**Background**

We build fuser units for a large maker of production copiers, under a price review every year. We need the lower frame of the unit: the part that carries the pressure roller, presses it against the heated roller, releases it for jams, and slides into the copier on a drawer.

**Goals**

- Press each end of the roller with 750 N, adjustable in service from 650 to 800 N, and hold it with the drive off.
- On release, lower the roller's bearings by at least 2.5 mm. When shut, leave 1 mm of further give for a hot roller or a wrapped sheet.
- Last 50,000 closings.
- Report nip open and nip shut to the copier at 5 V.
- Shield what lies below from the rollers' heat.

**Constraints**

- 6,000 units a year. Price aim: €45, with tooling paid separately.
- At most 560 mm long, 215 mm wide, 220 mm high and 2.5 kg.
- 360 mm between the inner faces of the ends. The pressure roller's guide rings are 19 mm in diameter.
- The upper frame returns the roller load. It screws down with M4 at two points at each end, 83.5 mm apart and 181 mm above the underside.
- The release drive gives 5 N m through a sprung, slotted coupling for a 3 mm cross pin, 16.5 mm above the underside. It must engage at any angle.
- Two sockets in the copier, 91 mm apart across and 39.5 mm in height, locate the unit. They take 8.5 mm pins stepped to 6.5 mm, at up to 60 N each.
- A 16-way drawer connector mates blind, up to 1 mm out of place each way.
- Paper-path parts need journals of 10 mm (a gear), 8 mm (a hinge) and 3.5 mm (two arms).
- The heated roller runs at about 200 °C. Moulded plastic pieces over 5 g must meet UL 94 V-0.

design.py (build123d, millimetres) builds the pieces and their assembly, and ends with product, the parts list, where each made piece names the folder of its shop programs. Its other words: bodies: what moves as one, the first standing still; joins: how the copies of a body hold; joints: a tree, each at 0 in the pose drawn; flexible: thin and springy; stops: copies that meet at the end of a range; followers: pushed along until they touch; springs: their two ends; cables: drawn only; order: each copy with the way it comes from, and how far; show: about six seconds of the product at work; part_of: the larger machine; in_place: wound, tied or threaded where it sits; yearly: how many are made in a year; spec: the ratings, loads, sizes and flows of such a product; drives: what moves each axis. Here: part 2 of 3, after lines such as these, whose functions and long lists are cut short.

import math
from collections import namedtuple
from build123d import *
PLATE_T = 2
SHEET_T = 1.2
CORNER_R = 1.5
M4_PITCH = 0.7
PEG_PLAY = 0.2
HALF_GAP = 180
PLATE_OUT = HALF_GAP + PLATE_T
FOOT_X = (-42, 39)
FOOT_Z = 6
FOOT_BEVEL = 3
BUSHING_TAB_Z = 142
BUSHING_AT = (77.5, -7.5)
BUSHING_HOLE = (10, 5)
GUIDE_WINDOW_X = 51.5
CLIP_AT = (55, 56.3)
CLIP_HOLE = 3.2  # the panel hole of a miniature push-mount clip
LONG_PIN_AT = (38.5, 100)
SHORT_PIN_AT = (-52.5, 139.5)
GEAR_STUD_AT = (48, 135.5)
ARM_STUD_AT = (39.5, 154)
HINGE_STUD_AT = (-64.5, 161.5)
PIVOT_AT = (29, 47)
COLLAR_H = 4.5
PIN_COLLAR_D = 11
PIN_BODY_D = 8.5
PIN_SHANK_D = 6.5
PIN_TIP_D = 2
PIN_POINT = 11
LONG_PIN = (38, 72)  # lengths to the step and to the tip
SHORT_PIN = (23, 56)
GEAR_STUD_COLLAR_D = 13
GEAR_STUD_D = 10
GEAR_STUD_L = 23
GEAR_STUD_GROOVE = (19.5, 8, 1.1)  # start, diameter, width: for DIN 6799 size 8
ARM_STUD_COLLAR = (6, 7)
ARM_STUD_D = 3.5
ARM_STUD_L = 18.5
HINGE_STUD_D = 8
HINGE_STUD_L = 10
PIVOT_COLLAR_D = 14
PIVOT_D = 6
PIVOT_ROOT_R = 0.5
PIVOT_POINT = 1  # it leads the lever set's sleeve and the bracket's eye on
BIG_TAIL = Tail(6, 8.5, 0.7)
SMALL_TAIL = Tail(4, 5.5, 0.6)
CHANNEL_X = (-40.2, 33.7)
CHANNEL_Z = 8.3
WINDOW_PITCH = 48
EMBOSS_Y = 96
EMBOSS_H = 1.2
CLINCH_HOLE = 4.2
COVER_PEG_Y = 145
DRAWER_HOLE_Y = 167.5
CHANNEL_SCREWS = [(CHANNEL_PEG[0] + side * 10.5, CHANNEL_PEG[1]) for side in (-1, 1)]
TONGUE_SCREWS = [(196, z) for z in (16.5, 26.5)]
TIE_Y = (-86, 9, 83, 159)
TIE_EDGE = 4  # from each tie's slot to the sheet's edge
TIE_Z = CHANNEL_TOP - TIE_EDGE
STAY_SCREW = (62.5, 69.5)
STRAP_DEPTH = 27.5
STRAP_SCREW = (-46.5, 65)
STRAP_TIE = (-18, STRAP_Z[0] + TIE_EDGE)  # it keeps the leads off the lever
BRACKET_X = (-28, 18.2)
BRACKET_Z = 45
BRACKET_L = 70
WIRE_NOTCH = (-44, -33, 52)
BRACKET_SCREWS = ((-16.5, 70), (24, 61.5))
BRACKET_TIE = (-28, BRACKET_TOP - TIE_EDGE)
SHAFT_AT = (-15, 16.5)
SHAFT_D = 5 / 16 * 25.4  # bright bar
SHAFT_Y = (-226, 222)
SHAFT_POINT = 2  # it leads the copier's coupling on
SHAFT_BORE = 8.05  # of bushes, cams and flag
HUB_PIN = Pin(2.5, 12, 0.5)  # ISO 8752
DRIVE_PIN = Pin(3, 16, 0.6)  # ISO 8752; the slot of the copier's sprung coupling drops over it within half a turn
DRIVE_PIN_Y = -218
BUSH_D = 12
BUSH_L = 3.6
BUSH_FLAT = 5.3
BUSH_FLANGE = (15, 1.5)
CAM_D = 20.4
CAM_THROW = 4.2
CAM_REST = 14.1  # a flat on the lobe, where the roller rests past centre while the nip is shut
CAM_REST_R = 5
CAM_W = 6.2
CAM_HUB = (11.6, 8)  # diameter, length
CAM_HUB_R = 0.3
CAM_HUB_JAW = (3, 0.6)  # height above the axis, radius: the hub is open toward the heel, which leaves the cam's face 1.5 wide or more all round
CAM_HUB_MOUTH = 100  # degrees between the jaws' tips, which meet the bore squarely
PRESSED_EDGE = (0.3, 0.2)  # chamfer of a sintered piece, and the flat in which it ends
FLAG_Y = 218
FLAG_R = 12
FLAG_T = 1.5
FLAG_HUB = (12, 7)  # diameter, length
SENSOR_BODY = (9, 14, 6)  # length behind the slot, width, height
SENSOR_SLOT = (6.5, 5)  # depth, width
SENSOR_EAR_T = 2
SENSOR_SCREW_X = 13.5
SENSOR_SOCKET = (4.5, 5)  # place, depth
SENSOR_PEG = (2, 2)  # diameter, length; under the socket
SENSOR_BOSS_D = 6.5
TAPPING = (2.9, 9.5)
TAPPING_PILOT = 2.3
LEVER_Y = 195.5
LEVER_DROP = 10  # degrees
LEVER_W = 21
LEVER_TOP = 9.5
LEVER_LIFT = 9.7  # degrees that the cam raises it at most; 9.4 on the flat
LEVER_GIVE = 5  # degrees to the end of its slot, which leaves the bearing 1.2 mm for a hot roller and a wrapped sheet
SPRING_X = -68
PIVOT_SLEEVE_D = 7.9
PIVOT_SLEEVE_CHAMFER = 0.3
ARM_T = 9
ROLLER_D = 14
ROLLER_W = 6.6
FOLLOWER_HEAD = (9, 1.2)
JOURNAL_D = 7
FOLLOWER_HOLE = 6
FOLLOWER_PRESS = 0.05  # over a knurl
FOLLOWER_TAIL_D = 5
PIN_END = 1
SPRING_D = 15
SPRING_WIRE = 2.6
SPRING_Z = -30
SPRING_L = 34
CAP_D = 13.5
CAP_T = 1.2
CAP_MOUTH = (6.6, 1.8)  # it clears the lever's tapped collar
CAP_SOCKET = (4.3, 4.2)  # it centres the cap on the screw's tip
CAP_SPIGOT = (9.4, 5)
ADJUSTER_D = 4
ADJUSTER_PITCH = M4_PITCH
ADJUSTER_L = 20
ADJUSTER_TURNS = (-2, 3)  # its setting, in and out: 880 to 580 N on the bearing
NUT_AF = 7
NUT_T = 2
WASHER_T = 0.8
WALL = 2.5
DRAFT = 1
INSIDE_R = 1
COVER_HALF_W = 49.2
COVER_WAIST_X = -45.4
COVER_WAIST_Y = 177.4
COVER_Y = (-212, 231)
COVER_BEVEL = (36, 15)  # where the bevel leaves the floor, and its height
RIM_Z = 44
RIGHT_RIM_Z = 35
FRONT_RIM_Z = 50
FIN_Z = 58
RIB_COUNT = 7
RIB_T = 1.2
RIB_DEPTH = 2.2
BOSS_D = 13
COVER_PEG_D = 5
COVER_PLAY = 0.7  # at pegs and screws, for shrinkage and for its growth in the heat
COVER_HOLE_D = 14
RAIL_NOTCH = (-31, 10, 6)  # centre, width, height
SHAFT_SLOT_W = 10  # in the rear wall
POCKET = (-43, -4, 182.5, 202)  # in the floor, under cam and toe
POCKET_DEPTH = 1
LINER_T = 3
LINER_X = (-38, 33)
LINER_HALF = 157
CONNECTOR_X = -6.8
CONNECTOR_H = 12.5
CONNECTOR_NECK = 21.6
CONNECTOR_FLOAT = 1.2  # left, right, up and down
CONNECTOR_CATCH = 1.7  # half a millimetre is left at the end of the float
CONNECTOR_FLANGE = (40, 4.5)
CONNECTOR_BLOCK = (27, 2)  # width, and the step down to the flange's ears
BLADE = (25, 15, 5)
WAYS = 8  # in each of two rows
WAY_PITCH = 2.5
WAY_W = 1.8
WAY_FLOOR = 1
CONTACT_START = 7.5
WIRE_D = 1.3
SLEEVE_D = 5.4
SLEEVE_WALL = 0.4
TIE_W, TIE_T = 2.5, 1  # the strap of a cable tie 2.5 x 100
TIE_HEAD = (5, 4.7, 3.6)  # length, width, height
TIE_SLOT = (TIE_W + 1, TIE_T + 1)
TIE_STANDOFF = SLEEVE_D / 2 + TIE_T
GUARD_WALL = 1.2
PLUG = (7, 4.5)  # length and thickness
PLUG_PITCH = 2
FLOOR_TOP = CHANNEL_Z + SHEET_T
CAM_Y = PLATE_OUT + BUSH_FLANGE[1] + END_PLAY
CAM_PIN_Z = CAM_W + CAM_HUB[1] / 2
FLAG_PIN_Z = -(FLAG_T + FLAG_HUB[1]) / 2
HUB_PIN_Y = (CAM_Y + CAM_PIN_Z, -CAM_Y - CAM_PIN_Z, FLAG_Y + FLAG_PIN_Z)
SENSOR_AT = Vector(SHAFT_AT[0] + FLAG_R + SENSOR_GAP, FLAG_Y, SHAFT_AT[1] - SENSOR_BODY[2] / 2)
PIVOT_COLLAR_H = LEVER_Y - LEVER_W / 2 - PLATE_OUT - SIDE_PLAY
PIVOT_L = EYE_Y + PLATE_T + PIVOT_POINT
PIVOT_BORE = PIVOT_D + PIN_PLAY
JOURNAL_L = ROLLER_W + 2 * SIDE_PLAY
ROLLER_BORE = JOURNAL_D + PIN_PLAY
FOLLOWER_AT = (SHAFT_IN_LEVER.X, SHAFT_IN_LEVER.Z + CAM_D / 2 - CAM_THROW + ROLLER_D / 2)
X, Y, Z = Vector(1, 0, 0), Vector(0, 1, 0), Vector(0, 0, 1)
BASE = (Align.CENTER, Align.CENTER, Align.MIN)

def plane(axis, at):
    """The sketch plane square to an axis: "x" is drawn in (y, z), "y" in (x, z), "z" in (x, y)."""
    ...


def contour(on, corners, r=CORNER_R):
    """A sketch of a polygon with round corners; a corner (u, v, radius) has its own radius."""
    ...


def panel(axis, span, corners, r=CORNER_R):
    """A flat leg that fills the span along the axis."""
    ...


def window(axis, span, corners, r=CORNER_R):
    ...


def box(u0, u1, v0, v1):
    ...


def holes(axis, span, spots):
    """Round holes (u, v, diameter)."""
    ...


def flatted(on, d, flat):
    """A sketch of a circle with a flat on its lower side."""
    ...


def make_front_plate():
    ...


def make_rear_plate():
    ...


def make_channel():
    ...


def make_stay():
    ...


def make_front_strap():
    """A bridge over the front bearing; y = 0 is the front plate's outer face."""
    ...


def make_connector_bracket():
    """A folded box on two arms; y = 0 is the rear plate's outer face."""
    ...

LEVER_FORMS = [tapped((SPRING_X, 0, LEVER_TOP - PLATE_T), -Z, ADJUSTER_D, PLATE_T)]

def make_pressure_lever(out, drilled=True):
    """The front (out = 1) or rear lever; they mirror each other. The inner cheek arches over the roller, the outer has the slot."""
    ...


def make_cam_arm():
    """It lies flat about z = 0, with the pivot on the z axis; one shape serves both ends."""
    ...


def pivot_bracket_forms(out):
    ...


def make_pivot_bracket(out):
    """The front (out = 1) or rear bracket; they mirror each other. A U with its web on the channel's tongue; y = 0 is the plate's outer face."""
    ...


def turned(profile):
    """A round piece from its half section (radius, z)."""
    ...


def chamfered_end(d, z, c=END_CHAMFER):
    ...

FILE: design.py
def groove(d, z, groove_d, w):
    return [(d / 2, z), (groove_d / 2, z), (groove_d / 2, z + w), (d / 2, z + w)]


def staked(tail, blank=False):
    """The tail that passes the plate below z = 0: with its hollow head as staked, or as it is made."""
    r = tail.d / 2
    z = -PLATE_T - tail.head_h * ((tail.head_d / tail.d) ** 2 if blank else 1)
    hollow = [(0, z + r / 2), (0.45 * r, z + 0.4 * r), (0.6 * r, z)]
    if blank:
        return [*hollow, (r - 0.3, z), (r, z + 0.3), (r, 0)]
    return [*hollow, (tail.head_d / 2 - 0.2, z), (tail.head_d / 2, z + 0.2), (tail.head_d / 2, -PLATE_T), (r, -PLATE_T), (r, 0)]


def collar(d, h, next_d):
    return [(d / 2, 0), (d / 2, h - 0.3), (d / 2 - 0.3, h), (next_d / 2, h)]


def locating_pin_profile(step, length):
    body, shank = PIN_BODY_D / 2, PIN_SHANK_D / 2
    return [*collar(PIN_COLLAR_D, COLLAR_H, PIN_BODY_D), (body, step - 0.3), (body - 0.3, step), (shank, step), (shank, length - PIN_POINT), (PIN_TIP_D / 2, length), (0, length)]


LONG_PIN_PROFILE = locating_pin_profile(*LONG_PIN)
SHORT_PIN_PROFILE = locating_pin_profile(*SHORT_PIN)
GEAR_STUD_PROFILE = [*collar(GEAR_STUD_COLLAR_D, COLLAR_H, GEAR_STUD_D), *groove(GEAR_STUD_D, *GEAR_STUD_GROOVE), *chamfered_end(GEAR_STUD_D, GEAR_STUD_L)]
ARM_STUD_PROFILE = [*collar(*ARM_STUD_COLLAR, ARM_STUD_D), *chamfered_end(ARM_STUD_D, ARM_STUD_L)]
HINGE_STUD_PROFILE = [(HINGE_STUD_D / 2, 0), *chamfered_end(HINGE_STUD_D, HINGE_STUD_L)]
PIVOT_PROFILE = [*collar(PIVOT_COLLAR_D, PIVOT_COLLAR_H, PIVOT_D), *chamfered_end(PIVOT_D, PIVOT_L, PIVOT_POINT)]


def make_long_pin(blank=False):
    return turned(staked(BIG_TAIL, blank) + LONG_PIN_PROFILE)


def make_short_pin(blank=False):
    return turned(staked(BIG_TAIL, blank) + SHORT_PIN_PROFILE)


def make_gear_stud(blank=False):
    return turned(staked(BIG_TAIL, blank) + GEAR_STUD_PROFILE)


def make_arm_stud(blank=False):
    return turned(staked(SMALL_TAIL, blank) + ARM_STUD_PROFILE)


def make_hinge_stud(blank=False):
    return turned(staked(BIG_TAIL, blank) + HINGE_STUD_PROFILE)


def make_lever_pivot(blank=False):
    with BuildPart() as pivot:
        add(turned(staked(BIG_TAIL, blank) + PIVOT_PROFILE))
        on_collar = pivot.edges().filter_by(GeomType.CIRCLE).filter_by_position(Axis.Z, PIVOT_COLLAR_H - 0.1, PIVOT_COLLAR_H + 0.1)
        fillet(on_collar.sort_by(SortBy.RADIUS)[0], PIVOT_ROOT_R)
    return pivot.part


def make_pivot_sleeve():
    with BuildPart() as sleeve:
        Cylinder(PIVOT_SLEEVE_D / 2, LEVER_W)
        Hole(PIVOT_BORE / 2)
        chamfer(sleeve.edges().filter_by(GeomType.CIRCLE), PIVOT_SLEEVE_CHAMFER)
    return sleeve.part


def headed(d, h):
    return [(0, -h), (d / 2 - 0.3, -h), (d / 2, 0.3 - h), (d / 2, 0)]


# The roller turns on the journal, the knurled shank is pressed into the arm, and the tail runs in the lever's slot.
FOLLOWER_SHANK = (JOURNAL_L, JOURNAL_L + ARM_T)
FOLLOWER_PIN_PROFILE = [
    *headed(*FOLLOWER_HEAD), (JOURNAL_D / 2, 0), (JOURNAL_D / 2, JOURNAL_L), *[((FOLLOWER_HOLE + FOLLOWER_PRESS) / 2, z) for z in FOLLOWER_SHANK],
    (FOLLOWER_TAIL_D / 2, FOLLOWER_SHANK[1] + 1.5), *chamfered_end(FOLLOWER_TAIL_D, JOURNAL_L + (ARM_T + LEVER_W) / 2 + PIN_END),
]
CAP_PROFILE = [
    (0, CAP_SOCKET[1] - CAP_T), (CAP_SOCKET[0] / 2, CAP_SOCKET[1] - CAP_T), (CAP_SOCKET[0] / 2, CAP_MOUTH[1] + 0.8 - CAP_T), (CAP_MOUTH[0] / 2, CAP_MOUTH[1] - CAP_T), (CAP_MOUTH[0] / 2, -CAP_T),
    *headed(CAP_D, CAP_T)[1:], (CAP_SPIGOT[0] / 2, 0), *chamfered_end(*CAP_SPIGOT),
]


def make_follower_pin():
    return turned(FOLLOWER_PIN_PROFILE)


def make_spring_cap():
    return turned(CAP_PROFILE)


def make_spring():
    with BuildPart() as spring:
        Cylinder(SPRING_D / 2, SPRING_L, align=BASE)
        Hole(SPRING_D / 2 - SPRING_WIRE)
    return spring.part


def pressed_wall(d, z0, z1, into):
    """A sintered piece's round wall from z0 to z1, with its broken edges; the metal lies inside (into = -1) or outside (+1)."""
    c, land = PRESSED_EDGE
    edge = [(d / 2 + into * (land + c), 0), (d / 2 + into * land, c), (d / 2, c)]
    return [*[(r, z0 + dz) for r, dz in edge], *[(r, z1 - dz) for r, dz in edge[::-1]]]


def pressed_bore(d, z0, z1):
    with BuildSketch(Plane.XZ) as half:
        Polygon((0, z0), *pressed_wall(d, z0, z1, 1), (0, z1), align=None)
    revolve(half.sketch, Axis.Z, mode=Mode.SUBTRACT)


def make_roller():
    half = ROLLER_W / 2
    return turned([*pressed_wall(ROLLER_D, -half, half, -1), *pressed_wall(ROLLER_BORE, -half, half, 1)[::-1]])


def cam_outline():
    """An eccentric with a flat on its lobe, which points to -y."""
    with BuildSketch() as outline:
        add(flatted(Plane((0, -CAM_THROW, 0)), CAM_D, CAM_REST - CAM_THROW))
        fillet(outline.vertices().group_by(Axis.Y)[0], CAM_REST_R)
    return outline.sketch


def cam_hub_outline():
    """The hub before it is bored: a circle that is cut off on the heel's side, so that a jaw stands on either side of the shaft."""
    with BuildSketch() as outline:
        add(flatted(Plane.XY.rotated((0, 0, 180)), CAM_HUB[0], CAM_HUB_JAW[0]))
        fillet(outline.vertices().group_by(Axis.Y)[-1], CAM_HUB_JAW[1])
        Polygon((0, 0), *[(Y * CAM_HUB[0]).rotate(Axis.Z, side * CAM_HUB_MOUTH / 2) for side in (-1, 1)], align=None, mode=Mode.SUBTRACT)
    return outline.sketch


def cross_hole(z, d, axis="x"):
    holes(axis, (-SHAFT_D, SHAFT_D), [(0, z, d)])


def make_cam(drilled=True):
    """The face that runs on the bush lies on z = 0."""
    length = CAM_W + CAM_HUB[1]
    with BuildPart() as cam:
        extrude(cam_outline(), CAM_W)
        extrude(cam_hub_outline(), length)
        fillet(cam.faces().filter_by(Plane.XY).sort_by(Axis.Z)[1].inner_wires()[0].edges(), CAM_HUB_R)
        pressed_bore(SHAFT_BORE, 0, length)
        if drilled:
            cross_hole(CAM_PIN_Z, HUB_PIN.d)
    return cam.part


def make_bush():
    """The flange stands on z = 0. The flat points to -y: it keys the bush in the plate, and lets the roller past the flange."""
    flange_d, flange_t = BUSH_FLANGE
    with BuildPart() as bush:
        extrude(flatted(Plane.XY, flange_d, BUSH_FLAT), flange_t)
        extrude(flatted(Plane.XY, BUSH_D, BUSH_FLAT), -BUSH_L)
        pressed_bore(SHAFT_BORE, -BUSH_L, flange_t)
    return bush.part


def make_cam_shaft():
    """Along z, with the front end up. The hubs' pins run along x, the drive pin along the cams' lobes."""
    with BuildPart() as shaft:
        with Locations((0, 0, SHAFT_Y[0])):
            Cylinder(SHAFT_D / 2, SHAFT_Y[1] - SHAFT_Y[0], align=BASE)
        chamfer(shaft.edges().filter_by(GeomType.CIRCLE), SHAFT_POINT)
        for y in HUB_PIN_Y:
            cross_hole(y, HUB_PIN.d)
        cross_hole(DRIVE_PIN_Y, DRIVE_PIN.d, "y")
    return shaft.part


def make_flag(drilled=True):
    """A half disc about z = 0 with its hub below; its edges lie level when the cams' lobes point down or up."""
    hub_d, hub_l = FLAG_HUB
    with BuildPart() as flag:
        with BuildSketch(plane("z", FLAG_T / 2)):
            Circle(FLAG_R)
            Rectangle(2 * FLAG_R, FLAG_R, align=(Align.CENTER, Align.MIN), rotation=LEVER_DROP, mode=Mode.SUBTRACT)
            Circle(hub_d / 2)
        extrude(amount=-FLAG_T)
        with BuildSketch(plane("z", -FLAG_T / 2)):
            Circle(hub_d / 2)
        extrude(amount=-hub_l, taper=DRAFT / 2)
        with BuildSketch(plane("z", FLAG_T / 2)):
            Circle(SHAFT_BORE / 2)
        extrude(amount=-FLAG_T - hub_l, taper=-DRAFT / 2, mode=Mode.SUBTRACT)
        if drilled:
            cross_hole(FLAG_PIN_Z, HUB_PIN.d)
    return flag.part


# ---- Cover and liner

def cover_body(inset=0.0):
    """The cover's outside up to its highest rim, or, inset by a wall, the room in it."""
    lean = math.tan(math.radians(DRAFT))
    grow = inset * lean - inset
    half, waist_x, waist_y = COVER_HALF_W + grow, COVER_WAIST_X - grow, COVER_WAIST_Y - grow
    y0, y1 = COVER_Y[0] - grow, COVER_Y[1] + grow
    bevel_x, bevel_z = COVER_BEVEL
    slope = math.atan2(bevel_z, COVER_HALF_W - bevel_x)
    bevel_x -= inset / math.sin(slope)
    with BuildPart() as body:
        plan = [(-half, y0), (half, y0), (half, y1), (-half, y1), (-half, waist_y, 0), (waist_x, waist_y, 0), (waist_x, -waist_y, 0), (-half, -waist_y, 0)]
        extrude(contour(plane("z", inset), plan, 0 if inset else CORNER_R), FIN_Z - inset, dir=Z, taper=-DRAFT)
        window("y", (y0 - 5, y1 + 5), [(bevel_x, 0), (bevel_x + 30, 0), (bevel_x + 30, 30 * math.tan(slope))], 0)
        if inset:
            fillet(body.edges() - body.faces().sort_by(Axis.Z)[-1].edges(), INSIDE_R)
    return body.part


def cover_ribs():
    """The ribs inside both long walls; the left ones run down into the floor, the right ones into the bevel."""
    within, lean = cover_body(WALL / 2), math.tan(math.radians(DRAFT))
    with BuildPart() as ribs:
        for y in [(k - (RIB_COUNT - 1) / 2) * WINDOW_PITCH for k in range(RIB_COUNT)]:
            for wall_x, inward, top in ((COVER_WAIST_X, 1, RIM_Z - 1), (COVER_HALF_W, -1, RIGHT_RIM_Z - 2)):
                with BuildSketch():
                    with Locations((wall_x + inward * (WALL + RIB_DEPTH) / 2, y)):
                        Rectangle(WALL + RIB_DEPTH + 1, RIB_T + top * lean)
                extrude(amount=top, taper=DRAFT / 2)
        add(within, mode=Mode.INTERSECT)
    return ribs.part


def make_cover():
    lean = math.tan(math.radians(DRAFT))
    (y0, y1), seat = COVER_Y, CHANNEL_Z + EMBOSS_H
    wide = (-2 * COVER_HALF_W, 2 * COVER_HALF_W)
    outside, room, ribs = cover_body(), cover_body(WALL), cover_ribs()
    with BuildPart() as cover:
        add(outside)
        add(room, mode=Mode.SUBTRACT)
        # rims: a fin at the front left, and a lower right wall under the paper's way
        window("x", (wide[0], -40), [(y0 - 5, RIM_Z), (160, RIM_Z), (174, FIN_Z), (y0 - 5, FIN_Z)], 0)
        window("x", (-40, wide[1]), box(y0 - 5, 0, RIM_Z, FIN_Z), 0)
        window("x", (0, wide[1]), [(-183, FIN_Z), (-182, RIGHT_RIM_Z), (176, RIGHT_RIM_Z), (177, FIN_Z)], 0)
        window("x", (0, wide[1]), box(0, y1 + 5, FRONT_RIM_Z, FIN_Z), 0)
        window("x", (wide[0], 0), [(COVER_WAIST_Y + WALL - 1, FIN_Z), (COVER_WAIST_Y + WALL, FRONT_RIM_Z), (y1 + 5, FRONT_RIM_Z), (y1 + 5, FIN_Z)], 0)
        window("y", (y1 - 5, y1 + 5), [(-21, FRONT_RIM_Z), (-20, 37), (13, 37), (14, FRONT_RIM_Z)], 0)
        add(ribs)
        for out in (1, -1):
            with Locations((0, out * EMBOSS_Y)):  # a cupped boss sinks the screw's head
                Cone(BOSS_D / 2 + seat * lean, BOSS_D / 2, seat, align=BASE)
                Hole((3 + COVER_PLAY) / 2)
            add(screw_pocket(out * EMBOSS_Y), mode=Mode.SUBTRACT)
            with Locations((0, out * COVER_PEG_Y, WALL)):  # hollow locating peg
                height = FLOOR_TOP + 1 - WALL
                Cone(COVER_PEG_D / 2 + height * lean, COVER_PEG_D / 2, height, align=BASE)
                Cone(1, 1 + height * lean, height, align=BASE, mode=Mode.SUBTRACT)
            with BuildSketch(plane("z", WALL)):  # the side plate's foot stands on a rib
                with Locations((FOOT_X[0], out * (HALF_GAP + PLATE_T / 2))):
                    Rectangle(FOOT_X[1] - FOOT_BEVEL - FOOT_X[0], 0.6 * WALL, align=(Align.MIN, Align.CENTER))
            extrude(amount=FOOT_Z - WALL, taper=DRAFT)
            with Locations((0, out * DRAWER_HOLE_Y)):
                Cone(COVER_HOLE_D / 2, COVER_HOLE_D / 2 + WALL * lean, WALL, align=BASE, mode=Mode.SUBTRACT)
            pocket = contour(plane("z", WALL), box(*POCKET[:2], out * POCKET[2], out * POCKET[3]), 3)
            extrude(pocket, POCKET_DEPTH, dir=-Z, taper=45, mode=Mode.SUBTRACT)
        # bosses for the home sensor's peg and screw
        height = SENSOR_AT.Z - WALL
        for x, d in ((SENSOR_SOCKET[0], SENSOR_PEG[0] + PEG_PLAY), (SENSOR_SCREW_X, TAPPING_PILOT)):
            with Locations((SENSOR_AT.X + x, SENSOR_AT.Y, WALL)):
                Cone(SENSOR_BOSS_D / 2 + height * lean, SENSOR_BOSS_D / 2, height, align=BASE)
                Cone(d / 2 - height * lean / 2, d / 2, height, align=BASE, mode=Mode.SUBTRACT)
        # notch for the drawer's rail, with its wall
        x, w, h = RAIL_NOTCH
        with BuildSketch(plane("z", 0)):
            with Locations((x, y0 + 0.5)):
                Rectangle(w + 2 * WALL, 4 + WALL, align=(Align.CENTER, Align.MIN))
        extrude(amount=h + WALL, taper=DRAFT)
        add(rail_notch(), mode=Mode.SUBTRACT)
        # the cam shaft's slot is open at the top, so that the cover rises past it
        (x, z), half = SHAFT_AT, SHAFT_SLOT_W / 2
        mouth = half + 2 * lean * (RIM_Z - z + half)
        window("y", (y0 - 5, y0 + WALL + 1), [(x - mouth, RIM_Z, 0), (x - half, z - half), (x + half, z - half), (x + mouth, RIM_Z, 0)], half - 1)
    return cover.part


def screw_pocket(y):
    depth, r = CHANNEL_Z + EMBOSS_H - WALL, BOSS_D / 2 - WALL
    with BuildPart() as pocket:
        with Locations((0, y)):
            Cone(r + depth * math.tan(math.radians(DRAFT)), r, depth, align=BASE)
    return pocket.part


def rail_notch():
    x, w, h = RAIL_NOTCH
    with BuildPart() as notch:
        with BuildSketch():
            with Locations((x, COVER_Y[0])):
                Rectangle(w, 9)
        extrude(amount=h, taper=5)
    return notch.part


LINER_HOLES = [(0, out * y, d + 2) for out in (1, -1) for y, d in ((EMBOSS_Y, BOSS_D), (COVER_PEG_Y, COVER_PEG_D))]
LINER_CORNERS = [(*corner, 3) for corner in box(*LINER_X, -LINER_HALF, LINER_HALF)]


def make_liner():
    with BuildPart() as liner:
        panel("z", (0, LINER_T), LINER_CORNERS)
        holes("z", (0, LINER_T), LINER_HOLES)
    return liner.part


# ---- Bought parts

def cross_recess(d, head_h):
    for across in (Plane.XZ, Plane.YZ):
        with BuildSketch(across) as wing:
            Polygon((-d / 2, head_h), (-d / 8, head_h * 0.4), (d / 8, head_h * 0.4), (d / 2, head_h), align=None)
        extrude(wing.sketch, d / 9, both=True, mode=Mode.SUBTRACT)


def shank(d, length, point):
    with BuildSketch(Plane.XZ) as half:
        Polygon((0, 0), (d / 2, 0), (d / 2, point - length), (d / 2 - min(point, d / 3), -length), (0, -length), align=None)
    revolve(half.sketch, Axis.Z)


def make_pan_screw(d, length):
    """ISO 7045 M3 or M4, or a pan-head screw for plastics."""
    head_d, head_h, point = {3: (5.6, 2.4, 0.35), 4: (8, 3.1, 0.5), TAPPING[0]: (5.5, 2.4, 2.3)}[d]
    with BuildPart() as screw:
        Cylinder(head_d / 2, head_h, align=BASE)
        fillet(screw.edges().sort_by(Axis.Z)[-1], head_h / 2)
        shank(d, length, point)
        cross_recess(d, head_h)
    return screw.part


def make_button_screw(length):
    """ISO 7380 M3; its low head lets the cam's lobe pass."""
    head_d, head_h = 5.7, 1.65
    with BuildPart() as screw:
        with BuildSketch(Plane.XZ):
            with BuildLine():
                Polyline((1.2, head_h), (0, head_h), (0, 0), (head_d / 2, 0), (head_d / 2, 0.25))
                RadiusArc((head_d / 2, 0.25), (1.2, head_h), -3)
            make_face()
        revolve(axis=Axis.Z)
        shank(3, length, 0.35)
        with BuildSketch(plane("z", head_h)):
            RegularPolygon(1, 6, major_radius=False)
        extrude(amount=-1.1, mode=Mode.SUBTRACT)
    return screw.part


def make_adjusting_screw():
    """ISO 4017 M4, with an indented head and a cross recess."""
    head_h = 2.8
    with BuildPart() as screw:
        with BuildSketch():
            RegularPolygon(NUT_AF / 2, 6, major_radius=False)
        extrude(amount=head_h)
        Cone(NUT_AF / 2 + head_h * math.sqrt(3), NUT_AF / 2 - 0.1, head_h, align=BASE, mode=Mode.INTERSECT)
        holes("z", (head_h - 0.2, head_h), [(0, 0, 5.6)])
        shank(ADJUSTER_D, ADJUSTER_L, 0.5)
        cross_recess(ADJUSTER_D, head_h)
    return screw.part


def make_lock_nut():
    """ISO 4035 M4."""
    with BuildPart() as nut:
        with BuildSketch():
            RegularPolygon(NUT_AF / 2, 6, major_radius=False)
            Circle(2, mode=Mode.SUBTRACT)
        extrude(amount=NUT_T)
    return nut.part


def make_spring_pin(size):
    """ISO 8752, about its middle."""
    with BuildPart() as pin:
        Cylinder(size.d / 2, size.length)
        chamfer(pin.edges().filter_by(GeomType.CIRCLE), size.wall / 2)
        Hole(size.d / 2 - size.wall)
        with Locations((0, -size.d / 2)):
            Box(0.3, size.d, size.length, mode=Mode.SUBTRACT)
    return pin.part


def make_home_sensor():
    """A slotted photo sensor that stands on z = 0. Its slot opens to -x from x = 0, and its keyed socket upward."""
    (length, width, height), (depth, gap), (socket_x, socket_depth) = SENSOR_BODY, SENSOR_SLOT, SENSOR_SOCKET
    socket, thick, half = (height - socket_depth, height), PLUG[1] / 2 + 0.05, 2 * PLUG_PITCH + 0.05
    with BuildPart() as sensor:
        panel("z", (0, height), box(-depth, length, -width / 2, width / 2), 0.5)
        window("z", (0, height), box(-depth, 0, -gap / 2, gap / 2), 0)
        panel("z", (0, SENSOR_EAR_T), [(length, -4, 0), (SENSOR_SCREW_X + 4, -4, 3), (SENSOR_SCREW_X + 4, 4, 3), (length, 4, 0)])
        holes("z", (0, SENSOR_EAR_T), [(SENSOR_SCREW_X, 0, 3.2)])
        window("z", socket, box(socket_x - thick, socket_x + thick, -half, half), 0)
        window("z", socket, box(socket_x - thick - 0.7, socket_x, -0.6, 0.6), 0)
        with Locations(*[(socket_x, k * PLUG_PITCH, socket[0]) for k in (-1, 0, 1)]):
            Box(0.6, 0.6, 2.8, align=BASE)
        with Locations((socket_x, 0, -SENSOR_PEG[1])):
            Cylinder(SENSOR_PEG[0] / 2, SENSOR_PEG[1], align=BASE)
    return sensor.part


def make_washer():
    """ISO 7089 M4."""
    with BuildPart() as washer:
        Cylinder(4.5, WASHER_T, align=BASE)
        Hole(2.15)
    return washer.part


def make_clinch_nut():
    with BuildPart() as nut:
        Cylinder(3.15, 1.5, align=BASE)
        Cylinder(CLINCH_HOLE / 2, 0.9, align=(Align.CENTER, Align.CENTER, Align.MAX))
        Hole(1.5)
    return nut.part


def way_x(way):
    return (way - (WAYS - 1) / 2) * WAY_PITCH


WIRE_Z = WAY_FLOOR + WAY_W / 2


def make_connector():
    """Blade side of a drawer connector. The flange's back is y = 0, and the blade points to -y."""
    (flange_w, flange_t), (blade_w, blade_l, blade_t) = CONNECTOR_FLANGE, BLADE
    tip, half, neck = -flange_t - blade_l, CONNECTOR_H / 2, CONNECTOR_NECK / 2
    catch = SHEET_T + 0.3
    with BuildPart() as housing:
        for w, h in ((CONNECTOR_BLOCK[0], half), (flange_w, half - CONNECTOR_BLOCK[1])):
            panel("y", (0, -flange_t), box(-w / 2, w / 2, -h, h), 0.6)
        panel("y", (0, 5), box(-neck, neck, CONNECTOR_FLOAT - half, half), 0.5)
        panel("y", (-flange_t, tip), box(-blade_w / 2, blade_w / 2, -blade_t / 2, blade_t / 2), 0)
        for side in (1, -1):
            horn = [(blade_w / 2, tip), (blade_w / 2, tip - 2), (blade_w / 2 - 0.8, tip - 4), (blade_w / 2 - 2.2, tip)]
            panel("z", (-blade_t / 2, blade_t / 2), [(side * x, y) for x, y in horn], 0)
            latch = [(neck, catch), (neck + CONNECTOR_FLOAT + CONNECTOR_CATCH, catch), (neck, 5)]  # it snaps behind the jaw
            panel("z", (-3, half - CONNECTOR_FLOAT), [(side * x, y) for x, y in latch], 0)
        with BuildSketch(plane("y", 5)):
            with GridLocations(WAY_PITCH, 2 * WIRE_Z, WAYS, 2):
                Rectangle(WAY_W, WAY_W)
        extrude(amount=5 - tip - 0.8, mode=Mode.SUBTRACT)
    return housing.part


def make_contact():
    """A crimp contact that lies on z = 0; the wire enters at y = 0."""
    with BuildPart() as contact:
        panel("y", (0, -3.5), box(-WAY_W / 2, WAY_W / 2, 0, WAY_W), 0.5)
        panel("x", (-WAY_W / 2, WAY_W / 2), [(-3.5, 0), (-3.5, 1), (-5, 1.5), (-10, 1.5), (-11, 0.6), (-11, 0)], 0)
    return contact.part

def make_plug(ways):
    """A crimp housing; the wires enter at z = 0."""
    length, thick = PLUG
    half = (ways + 1) * PLUG_PITCH / 2
    with BuildPart() as plug:
        panel("z", (0, length), box(-half, half, -thick / 2, thick / 2), 0.4)
        panel("z", (0, 1), box(-half - 0.5, half + 0.5, -thick / 2, thick / 2), 0.4)
        panel("z", (2, length), box(-0.5, 0.5, -thick / 2 - 0.6, 0), 0)  # key
        for span, d in (((0, 1.5), 1.6), ((length, length - 3), 0.9)):
            holes("z", span, [((k - (ways - 1) / 2) * PLUG_PITCH, 0, d) for k in range(ways)])
    return plug.part


def barb(hole, t):
    """A push-in stem along -z that catches behind a sheet of thickness t."""
    with BuildSketch(Plane.XZ) as sketch:
        Polygon((0, 0), (0, -t - 2), (0.8, -t - 2), (hole / 2 + 0.4, -t), (hole / 2 - 0.05, -t), (hole / 2 - 0.05, 0), align=None)
    revolve(sketch.sketch, Axis.Z)


def make_tie(mounted):
    """A cable tie round a bundle along y. Mounted, it also runs through a slot below the bundle and round the sheet's edge, which lies toward +x."""
    r, (head_l, head_w, head_h) = SLEEVE_D / 2, TIE_HEAD
    rim, back = TIE_SLOT[1] / 2, -TIE_STANDOFF - SHEET_T
    with BuildPart() as tie:
        with BuildSketch(Plane.XZ):
            Circle(r + TIE_T)
            if mounted:
                add(contour(Plane.XY, [(rim - TIE_T, 0), (rim - TIE_T, back - TIE_T, TIE_T), (TIE_EDGE + TIE_T, back - TIE_T, TIE_T), (TIE_EDGE + TIE_T, -TIE_STANDOFF), (r + TIE_T, 0)], 0))
                Polygon((rim, 0), (rim, back), (TIE_EDGE, back), (TIE_EDGE, -TIE_STANDOFF), (r, 0), align=None, mode=Mode.SUBTRACT)
            Circle(r, mode=Mode.SUBTRACT)
        extrude(amount=TIE_W / 2, both=True)
        panel("y", (-head_w / 2, head_w / 2), box(-head_l / 2, head_l / 2, r, r + head_h), 0.8)
    return tie.part


def make_wire_clip():
    """A push-mount wire clip that hangs open; z = 0 lies on the plate."""
    with BuildPart() as clip:
        Cylinder(2.4, 3, align=BASE)
        barb(CLIP_HOLE, PLATE_T)
        with BuildSketch(plane("z", 3)):
            with Locations((1.5, -2)):
                Circle(3.6)
            with Locations((8, -16)):
                Circle(2.2)
            Polygon((3, -4), (5, -2.5), (11.5, -13), (11, -16), (9, -14.5), align=None)
            with Locations((1.8, -2.6)):
                Circle(1.8, mode=Mode.SUBTRACT)
            with Locations((8, -16)):
                Circle(1, mode=Mode.SUBTRACT)
        extrude(amount=2.5)
    return clip.part


def make_edge_guard(t, length):
    """A U that grips a sheet's edge, which lies along z at x = 0."""
    with BuildPart() as guard:
        panel("z", (0, length), box(-GUARD_WALL, 3, -t / 2 - GUARD_WALL, t / 2 + GUARD_WALL), GUARD_WALL / 2)
        window("z", (0, length), box(0, 4, -t / 2, t / 2), 0)
    return guard.part


def make_bushing():
    """A rectangular snap-in cable bushing; its rim lies on z = 0."""
    w, d = (size / 2 - 0.05 for size in BUSHING_HOLE)
    with BuildPart() as bushing:
        panel("z", (0, 1.2), box(-w - 1.4, w + 1.4, -d - 0.9, d + 0.9), 2)
        panel("z", (0, -9), box(-w, w, -d, d), 1)
        for side in (1, -1):
            panel("y", (-1.2, 1.2), [(side * w, -PLATE_T), (side * (w + 0.6), -PLATE_T), (side * w, -5)], 0)
        window("z", (1.2, -9), box(1.2 - w, w - 1.2, 1.1 - d, d - 1.1), 0.8)
    return bushing.part


SLEEVE_X = CHANNEL_X[1] + TIE_STANDOFF
SLEEVE_POINTS = [
    Vector(SLEEVE_X + sag, y, TIE_Z)
    for y, sag in ((-160, 2.6), (-125, 1.8), (TIE_Y[0], 0), (-40, 1.8), (TIE_Y[1], 0), (46, 1), (TIE_Y[2], 0), (121, 0.3), (TIE_Y[3] + 3, 0))
]


def make_sleeve():
    with BuildPart() as sleeve:
        with BuildLine() as path:
            Spline(*SLEEVE_POINTS, tangents=(Y, Y))
        with BuildSketch(Plane(SLEEVE_POINTS[0], z_dir=Y)):
            Circle(SLEEVE_D / 2)
            Circle(SLEEVE_D / 2 - SLEEVE_WALL, mode=Mode.SUBTRACT)
        sweep(path=path.line)
    return sleeve.part


# ---- Places

ENDS = (1, -1)  # front, rear
LEVER_ALONG, LEVER_UP = (way.rotate(Axis.Y, -LEVER_DROP) for way in (X, Z))


def place(at, z_way, x_way=X):
    return Location(Plane(at, x_dir=x_way, z_dir=z_way))


def on_plate(out, spot, y, way=1):
    """At that spot of the front or rear end, y from the middle, with z pointing outward (way 1) or inward."""
    return place((spot[0], out * y, spot[1]), Y * (out * way), X * (-out * way))


def lever_place(out):
    return Location((PIVOT_AT[0], out * LEVER_Y, PIVOT_AT[1]), (0, -LEVER_DROP, 0))


def on_lever(out, x, y, z, z_way=Z, x_way=X):
    return lever_place(out) * place((x, out * y, z), z_way, x_way)


def on_shaft(out, y):
    """On the cam shaft, y from the middle, with z pointing outward and -y along the cams' lobes."""
    return place((SHAFT_AT[0], out * y, SHAFT_AT[1]), Y * out, LEVER_ALONG * -out)


CONNECTOR_PLACE = Location((CONNECTOR_X, -PLATE_OUT - BRACKET_L - 0.1, BRACKET_Z + SHEET_T + CONNECTOR_H / 2))
CAP_Z = SPRING_Z + SPRING_L
ADJUSTER_Z = CAP_Z + CAP_T - CAP_SOCKET[1] + ADJUSTER_L
ROLLER_Y = -(ARM_T + JOURNAL_L) / 2
SENSOR_PLUG = place((39.5, 173.5, 46), Z)
HOME_PLUG = place(SENSOR_AT + (SENSOR_SOCKET[0], 0, SENSOR_BODY[2] - SENSOR_SOCKET[1] + PLUG[0]), -Z, Y)
UPPER_PLUG = place((-92, 200, 76), Vector(-0.85, 0, 0.53), Vector(0.53, 0, 0.85))
LOWER_PLUG = place((-89.5, 200, 58.5), Vector(-0.6, 0, -0.8), Vector(-0.8, 0, 0.6))
REAR_PLUG = place((41, -186, 66.5), X, Z)
BRACKET_TIE_AT = (BRACKET_X[1] + TIE_STANDOFF, BRACKET_TIE[0] - PLATE_OUT, BRACKET_TIE[1])
STRAP_TIE_AT = (STRAP_TIE[0], PLATE_OUT + STRAP_DEPTH + TIE_STANDOFF, STRAP_TIE[1])
LEAD_TIE = (Vector(-74, 200, 75), Vector(-0.4, 0, -1))

# The harness's ways
STRAND = WIRE_D + 0.06
RING_R = STRAND / 2 / math.sin(math.pi / 7)
BUNDLE = [(0, 0), *[(RING_R * math.cos(k * math.tau / 7), RING_R * math.sin(k * math.tau / 7)) for k in range(7)]]
BRACKET_RUN = [
    ((4.5, -232, 53), (1, 1, 0)), ((17.5, -220.8, 57), (1, 0.55, 0.45)), ((22.4, -215, 61), (0.1, 1, 0.35)),
    (BRACKET_TIE_AT, Y), ((27.5, -198, 63), (0.7, 1, 0)),
]
MAIN_RUN = [
    *BRACKET_RUN, ((37, -189.5, 62.5), (1, 0.5, -0.4)), ((43.2, -186.5, 51), (0.05, 0.15, -1)), ((43.2, -180, 34), (-0.05, 1, -0.9)), ((40.5, -167, TIE_Z), (-0.15, 1, -0.05)),
    *[(point, Y) for point in SLEEVE_POINTS],
]
SENSOR_RUN = [((38.8, 171.5, 32.5), (0.1, 0.6, 1))]
FRONT_RUN = [((43, 179, 25), Y), ((43, 207, 29), (0, 1, 0.4))]
HOME_RUN = [*FRONT_RUN, ((34, 221, 33), (-1, 0.3, 0.1)), ((12, 220, 35), (-1, -0.1, -0.1))]
LEFT_RUN = [  # across the front of the strap
    *FRONT_RUN, ((28, 218, 50), (-1, 0.1, 0.8)), ((0, 215, 61), (-1, -0.15, 0.15)),
    (STRAP_TIE_AT, -X), ((-38, 212, 76), (-1, -0.4, 0.9)), ((-54, 203, 85), (-1, -0.5, 0.1)), ((-65, 200, 82), (-1, 0, -0.5)), LEAD_TIE,
]
UPPER_RUN = [((-75.5, 199, 67), (-0.3, 0, -1)), ((-83, 199, 67), (-1, 0, 0.8))]
LOWER_RUN = [((-74.5, 202, 67), (0, 0, -1)), ((-81, 202, 62), (-1, 0, -0.1))]
JUMPER_RUN = [((-4, -240.5, 57.3), (-0.5, 1, 0.3)), ((-5, -234.5, 58), (0.3, 1, 0)), ((1, -230.3, 57.7), X), ((7, -235, 57.3), (0.2, -1, 0)), ((4.5, -241.5, 55.3), (-0.5, -1, -0.3))]

# colour, contact (way, row), place in the bundle, run, plug, place in the plug
WIRES = [
    ("#3f7fd6", (4, 1), BUNDLE[1], MAIN_RUN + SENSOR_RUN, SENSOR_PLUG, 1),
    ("#c8701e", (3, -1), BUNDLE[2], MAIN_RUN + SENSOR_RUN, SENSOR_PLUG, 0),
    ("#1c1c1c", (3, 1), BUNDLE[3], MAIN_RUN + SENSOR_RUN, SENSOR_PLUG, -1),
    ("#8a8d92", (0, -1), BUNDLE[7], MAIN_RUN + HOME_RUN, HOME_PLUG, 0),
    ("#d8506a", (5, -1), BUNDLE[0], MAIN_RUN + LEFT_RUN + UPPER_RUN, UPPER_PLUG, 0.5),
    ("#8e1f22", (4, -1), BUNDLE[6], MAIN_RUN + LEFT_RUN + UPPER_RUN, UPPER_PLUG, -0.5),
    ("#6b3a1e", (1, -1), BUNDLE[4], MAIN_RUN + LEFT_RUN + LOWER_RUN, LOWER_PLUG, 0.5),
    ("#b08850", (2, -1), BUNDLE[5], MAIN_RUN + LEFT_RUN + LOWER_RUN, LOWER_PLUG, -0.5),
    ("#e8e4da", (6, -1), (0, 1.45 * STRAND), BRACKET_RUN, REAR_PLUG, 0.5),
    ("#d9c9a0", (7, -1), (1.25 * STRAND, 0.75 * STRAND), BRACKET_RUN, REAR_PLUG, -0.5),
]
# 5 V and its return branch off to the home sensor at splices in the sleeve's end
BRANCHES = [("#c8701e", None, BUNDLE[2], MAIN_RUN[-1:] + HOME_RUN, HOME_PLUG, 1), ("#1c1c1c", None, BUNDLE[3], MAIN_RUN[-1:] + HOME_RUN, HOME_PLUG, -1)]
JUMPER = ((6, 1), (7, 1))
CONTACTS = [*[wire[1] for wire in WIRES], *JUMPER]


def contact_place(way, row):
    return CONNECTOR_PLACE * place((way_x(way), -CONTACT_START, row * WAY_FLOOR), Z * row, X * row)


def station(point, way):
    return ["frame", [round(v, 2) for v in Vector(point)], [round(v, 3) for v in Vector(way).normalized()]]


def from_contact(way, row, heading=Y):
    return [station((CONNECTOR_PLACE * Pos(way_x(way), y, row * WIRE_Z)).position, heading) for y in (-CONTACT_START, 5.2)]


def strand(point, way, offset):
    """One wire's station beside the bundle's centre line."""
    way, side = Vector(way).normalized(), Vector(offset[0], 0, offset[1])
    if Y.cross(way).length > 1e-6:
        side = side.rotate(Axis((0, 0, 0), Y.cross(way)), Y.get_angle(way))
    return station(Vector(point) + side, way)


def wire(colour, contact, offset, run, plug, cavity):
    entry = [station((plug * Pos(cavity * PLUG_PITCH, 0, z)).position, Plane(plug).z_dir) for z in (-1, 1.5)]
    return {"d": WIRE_D, "finish": f"{colour} plastic", "through": [*(from_contact(*contact) if contact else []), *[strand(*step, offset) for step in run], *entry]}


if __name__ == "__main__":
    arm_stud, pivot, bush, cam = make_arm_stud(), make_lever_pivot(), make_bush(), make_cam()
    pivot_sleeve, cam_arm, roller, follower_pin = make_pivot_sleeve(), make_cam_arm(), make_roller(), make_follower_pin()
    spring, cap, adjuster, lock_nut, washer = make_spring(), make_spring_cap(), make_adjusting_screw(), make_lock_nut(), make_washer()
    screw, long_screw, button_screw = make_pan_screw(3, 5), make_pan_screw(3, 6), make_button_screw(5)
    foot_screw, tongue_screw, hub_pin, notch_guard = make_button_screw(8), make_pan_screw(4, 6), make_spring_pin(HUB_PIN), make_edge_guard(SHEET_T, 8)
    clinch_nut, contact, plug, sensor_plug, mount_tie = make_clinch_nut(), make_contact(), make_plug(2), make_plug(3), make_tie(mounted=True)

    assembly = Compound(children=[
        make_channel(),  # Channel-1
        Location((0, HALF_GAP, 0)) * make_front_plate(),  # Front plate-1
        Location((0, -HALF_GAP, 0)) * make_rear_plate(),  # Rear plate-1
        make_stay(),  # Stay-1
        Location((0, PLATE_OUT, 0)) * make_front_strap(),  # Front strap-1
        Location((0, -PLATE_OUT, 0)) * make_connector_bracket(),  # Connector bracket-1
        on_plate(-1, LONG_PIN_AT, PLATE_OUT) * make_long_pin(),  # Long pin-1
        on_plate(-1, SHORT_PIN_AT, PLATE_OUT) * make_short_pin(),  # Short pin-1
        on_plate(-1, GEAR_STUD_AT, PLATE_OUT) * make_gear_stud(),  # Gear stud-1
        on_plate(1, HINGE_STUD_AT, PLATE_OUT) * make_hinge_stud(),  # Hinge stud-1
        *[on_plate(out, ARM_STUD_AT, HALF_GAP, -1) * arm_stud for out in ENDS],  # Arm stud
        *[on_plate(out, PIVOT_AT, PLATE_OUT) * pivot for out in ENDS],  # Lever pivot
        *[place((SHAFT_AT[0], out * PLATE_OUT, SHAFT_AT[1]), Y * out, X * out) * bush for out in ENDS],  # Bush
        on_shaft(1, 0) * make_cam_shaft(),  # Cam shaft-1
        *[on_shaft(out, CAM_Y) * cam for out in ENDS],  # Cam
        on_shaft(1, FLAG_Y) * make_flag(),  # Flag-1
        *[on_shaft(1, y) * Rotation(0, 90, 0) * hub_pin for y in HUB_PIN_Y],  # Hub pin
        on_shaft(1, DRIVE_PIN_Y) * Rotation(90, 0, 0) * make_spring_pin(DRIVE_PIN),  # Drive pin-1
        *[on_lever(out, 0, 0, 0, -Y) * cam_arm for out in ENDS],  # Cam arm
        lever_place(1) * make_pressure_lever(1),  # Front pressure lever-1
        lever_place(-1) * make_pressure_lever(-1),  # Rear pressure lever-1
        *[on_lever(out, FOLLOWER_AT[0], ROLLER_Y, FOLLOWER_AT[1], Y) * roller for out in ENDS],  # Roller
        *[on_lever(out, FOLLOWER_AT[0], ROLLER_Y - JOURNAL_L / 2, FOLLOWER_AT[1], Y * out) * follower_pin for out in ENDS],  # Follower pin
        *[on_lever(out, 0, 0, 0, Y) * pivot_sleeve for out in ENDS],  # Pivot sleeve
        Location((0, PLATE_OUT, 0)) * make_pivot_bracket(1),  # Front pivot bracket-1
        Location((0, -PLATE_OUT, 0)) * make_pivot_bracket(-1),  # Rear pivot bracket-1
        *[on_plate(out, CHANNEL_SCREWS[1], PLATE_OUT + PLATE_T) * foot_screw for out in ENDS],  # Foot screw
        *[place((CHANNEL_X[1], out * y, z), X, Z) * tongue_screw for out in ENDS for y, z in TONGUE_SCREWS],  # Tongue screw
        *[on_lever(out, SPRING_X, 0, SPRING_Z) * spring for out in ENDS],  # Spring
        *[on_lever(out, SPRING_X, 0, CAP_Z, -Z) * cap for out in ENDS],  # Spring cap
        *[on_lever(out, SPRING_X, 0, ADJUSTER_Z) * adjuster for out in ENDS],  # Adjusting screw
        *[on_lever(out, SPRING_X, 0, LEVER_TOP) * washer for out in ENDS],  # Washer
        *[on_lever(out, SPRING_X, 0, LEVER_TOP + WASHER_T) * lock_nut for out in ENDS],  # Lock nut
        *[on_plate(out, CHANNEL_SCREWS[0], PLATE_OUT) * button_screw for out in ENDS],  # Button screw
        on_plate(1, STRAP_SCREW, PLATE_OUT + SHEET_T) * screw,  # Screw
        on_plate(-1, STAY_SCREW, HALF_GAP - SHEET_T, -1) * screw,  # Screw
        *[on_plate(-1, at, PLATE_OUT + SHEET_T) * screw for at in BRACKET_SCREWS],  # Screw
        on_plate(1, STAY_SCREW, HALF_GAP - SHEET_T, -1) * long_screw,  # Long screw
        *[Location((0, out * EMBOSS_Y, FLOOR_TOP + EMBOSS_H)) * clinch_nut for out in ENDS],  # Clinch nut
        make_cover(),  # Cover-1
        Location((0, 0, WALL)) * make_liner(),  # Liner-1
        *[place((0, out * EMBOSS_Y, CHANNEL_Z + EMBOSS_H - WALL), -Z) * long_screw for out in ENDS],  # Long screw
        Location(SENSOR_AT) * make_home_sensor(),  # Home sensor-1
        Location(SENSOR_AT + (SENSOR_SCREW_X, 0, SENSOR_EAR_T)) * make_pan_screw(*TAPPING),  # Sensor screw-1
        CONNECTOR_PLACE * make_connector(),  # Connector-1
        *[contact_place(*at) * contact for at in CONTACTS],  # Contact
        make_sleeve(),  # Sleeve-1
        *[place((SLEEVE_X, y, TIE_Z), X, Z) * mount_tie for y in TIE_Y],  # Mount tie
        place(BRACKET_TIE_AT, X, Z) * mount_tie,  # Mount tie
        place(STRAP_TIE_AT, Y, -Z) * mount_tie,  # Mount tie
        place(LEAD_TIE[0], Vector(LEAD_TIE[1]).cross(Y), Y) * make_tie(mounted=False),  # Lead tie-1
        *[at * plug for at in (UPPER_PLUG, LOWER_PLUG, REAR_PLUG)],  # Plug
        *[at * sensor_plug for at in (SENSOR_PLUG, HOME_PLUG)],  # Sensor plug
        on_plate(1, CLIP_AT, HALF_GAP, -1) * make_wire_clip(),  # Wire clip-1
        place((GUIDE_WINDOW_X, HALF_GAP + PLATE_T / 2, 100), Z, -X) * make_edge_guard(PLATE_T, 12),  # Window guard-1
        *[place((BRACKET_X[1] - SHEET_T / 2, y - PLATE_OUT, 57), Z, way) * notch_guard for y, way in zip(WIRE_NOTCH, (-Y, Y))],  # Notch guard
        Location((BUSHING_AT[0], HALF_GAP + BUSHING_AT[1], BUSHING_TAB_Z)) * make_bushing(),  # Bushing-1
    ])


def copies(name, *numbers):
    return [f"{name}-{n}" for n in numbers]


def made(folder, material, finish, **more):
    return {"folder": folder, "material": material, "finish": finish, **more}


def nylon(name, grams, finish="#ece8dc plastic", **more):
    return {"bought": name, "material": "PA6", "finish": finish, "grams": grams, **more}


def spring_pin(size, kilonewtons, grams):
    name = f"slotted spring pin ISO 8752 {size.d} x {size.length}, heavy duty, {kilonewtons} kN"
    return {"bought": name, "material": "spring steel", "finish": "oiled spring steel", "grams": grams, "flexible": True}


def step(put, way, travel):
    return {"put": [put] if isinstance(put, str) else put, "from": list(way), "travel": travel}


def point(location):
    return [round(v, 3) for v in location.position]


NUT_RUN = int(360 * (ADJUSTER_Z - LEVER_TOP - WASHER_T - NUT_T) / ADJUSTER_PITCH)  # degrees, up to the screw's head


def lever_joints(name, n, out):
    pivot = {"type": "hinge", "at": point(lever_place(out)), "axis": [0, 1, 0]}
    thread = {"type": "screw", "at": point(on_lever(out, SPRING_X, 0, LEVER_TOP)), "axis": list(LEVER_UP), "pitch": ADJUSTER_PITCH}
    return [
        {"name": f"{name} arm", **pivot, "on": "frame", "moves": f"{name} arm", "range": [0, LEVER_LIFT]},
        {"name": f"{name} lever", **pivot, "on": f"{name} arm", "moves": f"{name} lever", "range": [-LEVER_GIVE, 0], "after": {"cam shaft": 180}, "holds_by": "load"},
        {"name": f"{name} roller", "type": "hinge", "on": f"{name} arm", "moves": f"{name} roller", "at": point(on_lever(out, FOLLOWER_AT[0], ROLLER_Y, FOLLOWER_AT[1])), "axis": [0, 1, 0]},
        {"name": f"{name} screw", **thread, "on": f"{name} lever", "moves": f"{name} screw", "range": [360 * turns for turns in ADJUSTER_TURNS],
         "after": {f"{name} nut": 180 - 360 * ADJUSTER_TURNS[0]}, "holds_by": [f"Lock nut-{n}", f"Washer-{n}"]},
        {"name": f"{name} nut", **thread, "on": f"{name} screw", "moves": f"{name} nut", "range": [0, NUT_RUN]},
    ]


def lever_copy(name):
    return f"{name.title()} pressure lever-1"


def lever_steps(name, n, out):
    """A lever set is built aside and slid onto its pivot; the bracket and its screws follow.

    The sleeve goes in while the lever stands open on the free spring; the lever is then shut for the follower's pin.
    """
    return [
        {"group": f"{name} lever set", "steps": [
            {"put": [f"Cam arm-{n}"]}, *[step(copy, LEVER_UP, 40) for copy in (f"Spring-{n}", f"Spring cap-{n}", lever_copy(name))],
            step(f"Pivot sleeve-{n}", Y * out, 25), step(f"Roller-{n}", Y * -out, 10), step(f"Follower pin-{n}", Y * -out, 27),
            *[step(f"{piece}-{n}", LEVER_UP, 10) for piece in ("Washer", "Lock nut")], step(f"Adjusting screw-{n}", LEVER_UP, 25),
        ]},
        step(f"@{name} lever set", Y * out, 50), step(f"{name.title()} pivot bracket-1", Y * out, 30),
        step(f"Foot screw-{n}", Y * out, 30), step(copies("Tongue screw", 2 * n - 1, 2 * n), X, 10),
    ]


def listed_thread(form):
    ends = form.at - form.way * PLATE_T, form.at + form.way * form.h
    return {"male": False, "d": form.d, "pitch": M4_PITCH, "from": list(ends[0]), "to": list(ends[1])}


ROLLER_TURN = round(-180 * CAM_D / ROLLER_D)  # for half a turn of the cam
LEVER_SETS = [("front", 1, 1), ("rear", 2, -1)]
LOCATING_PINS = [("Long pin-1", LONG_PIN_AT, LONG_PIN), ("Short pin-1", SHORT_PIN_AT, SHORT_PIN)]
GALVANISED, ZINC, NICKEL = "galvanised steel DX51D", "zinc steel", "nickel"
PIN_STEEL, SHAFT_STEEL, COVER_PLASTIC = "cold-heading steel C10C", "free-cutting steel 11SMnPb30", "PBT-GF30 V0"
SLEEVE_STEEL = "bolt steel 23MnB4"  # hardened and tempered: the lever's cheek and the arm's hub pinch the pivot sleeve's thin wall
DRAWER = "drawer connector, 16 ways at 2.5 pitch, with gold crimp contacts, 50 V 1 A"
CABLE_TIE = f"cable tie {TIE_W} x 100, nylon, 80 N"
CROSS_PINS = [*copies("Hub pin", 1, 2, 3), "Drive pin-1"]
FRONT_STUDS = ["Hinge stud-1", "Lever pivot-1", "Arm stud-1"]
REAR_STUDS = ["Long pin-1", "Short pin-1", "Gear stud-1", "Lever pivot-2", "Arm stud-2"]

product = {
    "name": "Lower frame of a copier's fuser unit",
    "yearly": 6000,
    "part_of": "production copier",
    "pieces": {
        "Channel": made("channel", GALVANISED, ZINC),
        "Front plate": made("front_plate", GALVANISED, ZINC),
        "Rear plate": made("rear_plate", GALVANISED, ZINC),
        "Stay": made("stay", GALVANISED, ZINC),
        "Front strap": made("front_strap", GALVANISED, ZINC),
        "Connector bracket": made("connector_bracket", GALVANISED, ZINC),
        "Front pressure lever": made("front_pressure_lever", GALVANISED, ZINC, threads=[listed_thread(form) for form in LEVER_FORMS]),
        "Rear pressure lever": made("rear_pressure_lever", GALVANISED, ZINC, threads=[listed_thread(form) for form in LEVER_FORMS]),
        "Front pivot bracket": made("front_pivot_bracket", GALVANISED, ZINC, threads=[listed_thread(form) for form in pivot_bracket_forms(1)]),
        "Rear pivot bracket": made("rear_pivot_bracket", GALVANISED, ZINC, threads=[listed_thread(form) for form in pivot_bracket_forms(-1)]),
        "Pivot sleeve": made("pivot_sleeve", SLEEVE_STEEL, NICKEL),
        "Cam arm": made("cam_arm", "sintered steel", "steel"),
        "Long pin": made("long_pin", PIN_STEEL, NICKEL, set=True),
        "Short pin": made("short_pin", PIN_STEEL, NICKEL, set=True),
        "Gear stud": made("gear_stud", PIN_STEEL, NICKEL, set=True),
        "Hinge stud": made("hinge_stud", PIN_STEEL, NICKEL, set=True),
        "Arm stud": made("arm_stud", PIN_STEEL, NICKEL, set=True),
        "Lever pivot": made("lever_pivot", PIN_STEEL, NICKEL, set=True),
        "Follower pin": made("follower_pin", PIN_STEEL, NICKEL),
        "Spring cap": made("spring_cap", PIN_STEEL, ZINC),
        "Cam shaft": made("cam_shaft", SHAFT_STEEL, NICKEL),
        "Bush": made("bush", "sintered bronze", "bronze"),
        "Cam": made("cam", "sintered steel", "steel"),
        "Roller": made("roller", "sintered steel", "steel"),
        "Spring": made("spring", "spring steel", "steel"),
        "Cover": made("cover", COVER_PLASTIC, "#1d1d1f plastic"),
        "Flag": made("flag", COVER_PLASTIC, "#1d1d1f plastic"),
        "Liner": made("liner", "felt", "#4c4c50 felt"),  # aramid felt with a silicone adhesive
        "Screw": {"bought": "ISO7045 M3x5"},  # the frame's screws come with a heat-proof locking patch on the thread
        "Long screw": {"bought": "ISO7045 M3x6"},
        "Button screw": {"bought": "ISO7380 M3x5"},
        "Foot screw": {"bought": "ISO7380 M3x8"},
        "Tongue screw": {"bought": "ISO7045 M4x6"},
        "Sensor screw": {"bought": f"TAPPING {TAPPING[0]}x{TAPPING[1]}"},
        "Adjusting screw": {"bought": f"ISO4017 M{ADJUSTER_D}x{ADJUSTER_L}"},
        "Lock nut": {"bought": "ISO4035 M4"},
        "Washer": {"bought": "ISO7089 M4"},
        "Clinch nut": {"bought": "CLINCH M3"},
        "Hub pin": spring_pin(HUB_PIN, 4.38, 0.274),
        "Drive pin": spring_pin(DRIVE_PIN, 6.32, 0.528),
        "Home sensor": {"bought": "slotted photo sensor 5 V 20 mA, slot 5, with a 3-way socket at 2 pitch", "material": "PC", "finish": "black plastic", "grams": 1.4},
        "Connector": {"bought": DRAWER, "material": "PBT-GF30 V0", "finish": "#3a3b3e plastic", "grams": 7},
        "Contact": {"bought": DRAWER, "material": "phosphor bronze", "finish": "gold", "grams": 0.1},
        # plugs, ties, clips and guards are of heat-stabilised PA66
        "Plug": nylon("crimp plug, 2 ways at 2 pitch, keyed", 0.2),
        "Sensor plug": nylon("crimp plug, 3 ways at 2 pitch, keyed", 0.3),
        "Sleeve": {"bought": "silicone glass-fibre sleeving, bore 4.6", "material": "silicone", "finish": "#f2efe6 plastic", "grams": 3, "flexible": True},
        "Mount tie": nylon(CABLE_TIE, 0.3, flexible=True),  # its strap lies round the sheet's edge
        "Lead tie": nylon(CABLE_TIE, 0.3, flexible=True),
        "Wire clip": nylon(f"miniature push-mount twist wire clip for a {CLIP_HOLE} hole", 0.3, "#7d8684 plastic", flexible=True),
        "Window guard": nylon(f"edge guard clip for {PLATE_T} sheet", 0.2, "black plastic", flexible=True),
        "Notch guard": nylon(f"edge guard clip for {SHEET_T} sheet", 0.2, flexible=True),
        "Bushing": nylon("square snap-in cable bushing 10 x 5", 0.4, "black plastic", flexible=True),
    },
    "bodies": {
        "frame": ["Channel-1"],
        "cam shaft": ["Cam shaft-1", *copies("Cam", 1, 2), "Flag-1", *CROSS_PINS],
        **{f"{name} arm": [f"{piece}-{n}" for piece in ("Cam arm", "Follower pin", "Spring", "Pivot sleeve")] for name, n, out in LEVER_SETS},
        **{f"{name} lever": [lever_copy(name), f"Washer-{n}"] for name, n, out in LEVER_SETS},
        **{f"{name} screw": [f"Adjusting screw-{n}", f"Spring cap-{n}"] for name, n, out in LEVER_SETS},
        **{f"{name} nut": [f"Lock nut-{n}"] for name, n, out in LEVER_SETS},
        **{f"{name} roller": [f"Roller-{n}"] for name, n, out in LEVER_SETS},
    },
    "joins": [
        *[[stud, "Front plate-1", "stake"] for stud in FRONT_STUDS],
        *[[stud, "Rear plate-1", "stake"] for stud in REAR_STUDS],
        *[[pin, "Cam shaft-1", "press"] for pin in CROSS_PINS],
        *[[f"Follower pin-{n}", f"Cam arm-{n}", "press"] for name, n, out in LEVER_SETS],
        *[[nut, "Channel-1", "press"] for nut in copies("Clinch nut", 1, 2)],  # the sheet flows into an undercut of the shank
        *[[tie, held, "tie"] for tie in copies("Mount tie", 1, 2, 3, 4) for held in ("Channel-1", "Sleeve-1")],
        ["Mount tie-5", "Connector bracket-1", "tie"],
        ["Mount tie-6", "Front strap-1", "tie"],
        ["Connector-1", "Connector bracket-1", "snap"],
        *[[guard, "Connector bracket-1", "clamp"] for guard in copies("Notch guard", 1, 2)],
        ["Window guard-1", "Front plate-1", "clamp"],
        ["Wire clip-1", "Front plate-1", "snap"],
        ["Bushing-1", "Front plate-1", "snap"],
        ["Liner-1", "Cover-1", "glue"],
    ],
    "joints": [
        {"name": "cam shaft", "type": "hinge", "on": "frame", "moves": "cam shaft", "at": point(on_shaft(1, 0)), "axis": [0, 1, 0]},
        *[joint for lever_set in LEVER_SETS for joint in lever_joints(*lever_set)],
    ],
    "drives": [],  # the copier's release drive turns the cam shaft, by the cross pin in its rear end
    "followers": [{"joint": f"{name} arm", "between": [f"Roller-{n}", f"Cam-{n}"], "toward": -1} for name, n, out in LEVER_SETS],
    "stops": [{"joint": f"{name} lever", "at": at, "between": [lever_copy(name), f"Follower pin-{n}"]} for name, n, out in LEVER_SETS for at in (-LEVER_GIVE, 0)],
    "springs": [
        {"copy": f"Spring-{n}", "from": [f"{name} arm", point(on_lever(out, SPRING_X, 0, SPRING_Z))], "to": [f"{name} screw", point(on_lever(out, SPRING_X, 0, CAP_Z))]}
        for name, n, out in LEVER_SETS
    ],
    # One rail: 5 V and its return from the copier, under 50 mA, through the drawer connector. The frame has no motor.
    # The yellow loop tells the copier that the unit is in. Orange and black feed the exit sensor's plug and the home sensor,
    # which blue and grey read; red and pink, brown and tan reach the two thermistor plugs; the white pair reaches the rear plug.
    # Only the home sensor is part of the frame, and its pins earth it. The wires' plastic is FEP, for 200 C
    "cables": [
        *[wire(*entry) for entry in WIRES + BRANCHES],
        {"d": WIRE_D, "finish": "#e3cf2a plastic", "through": [*from_contact(*JUMPER[0]), *[station(*at) for at in JUMPER_RUN], *from_contact(*JUMPER[1], -Y)[::-1]]},
    ],
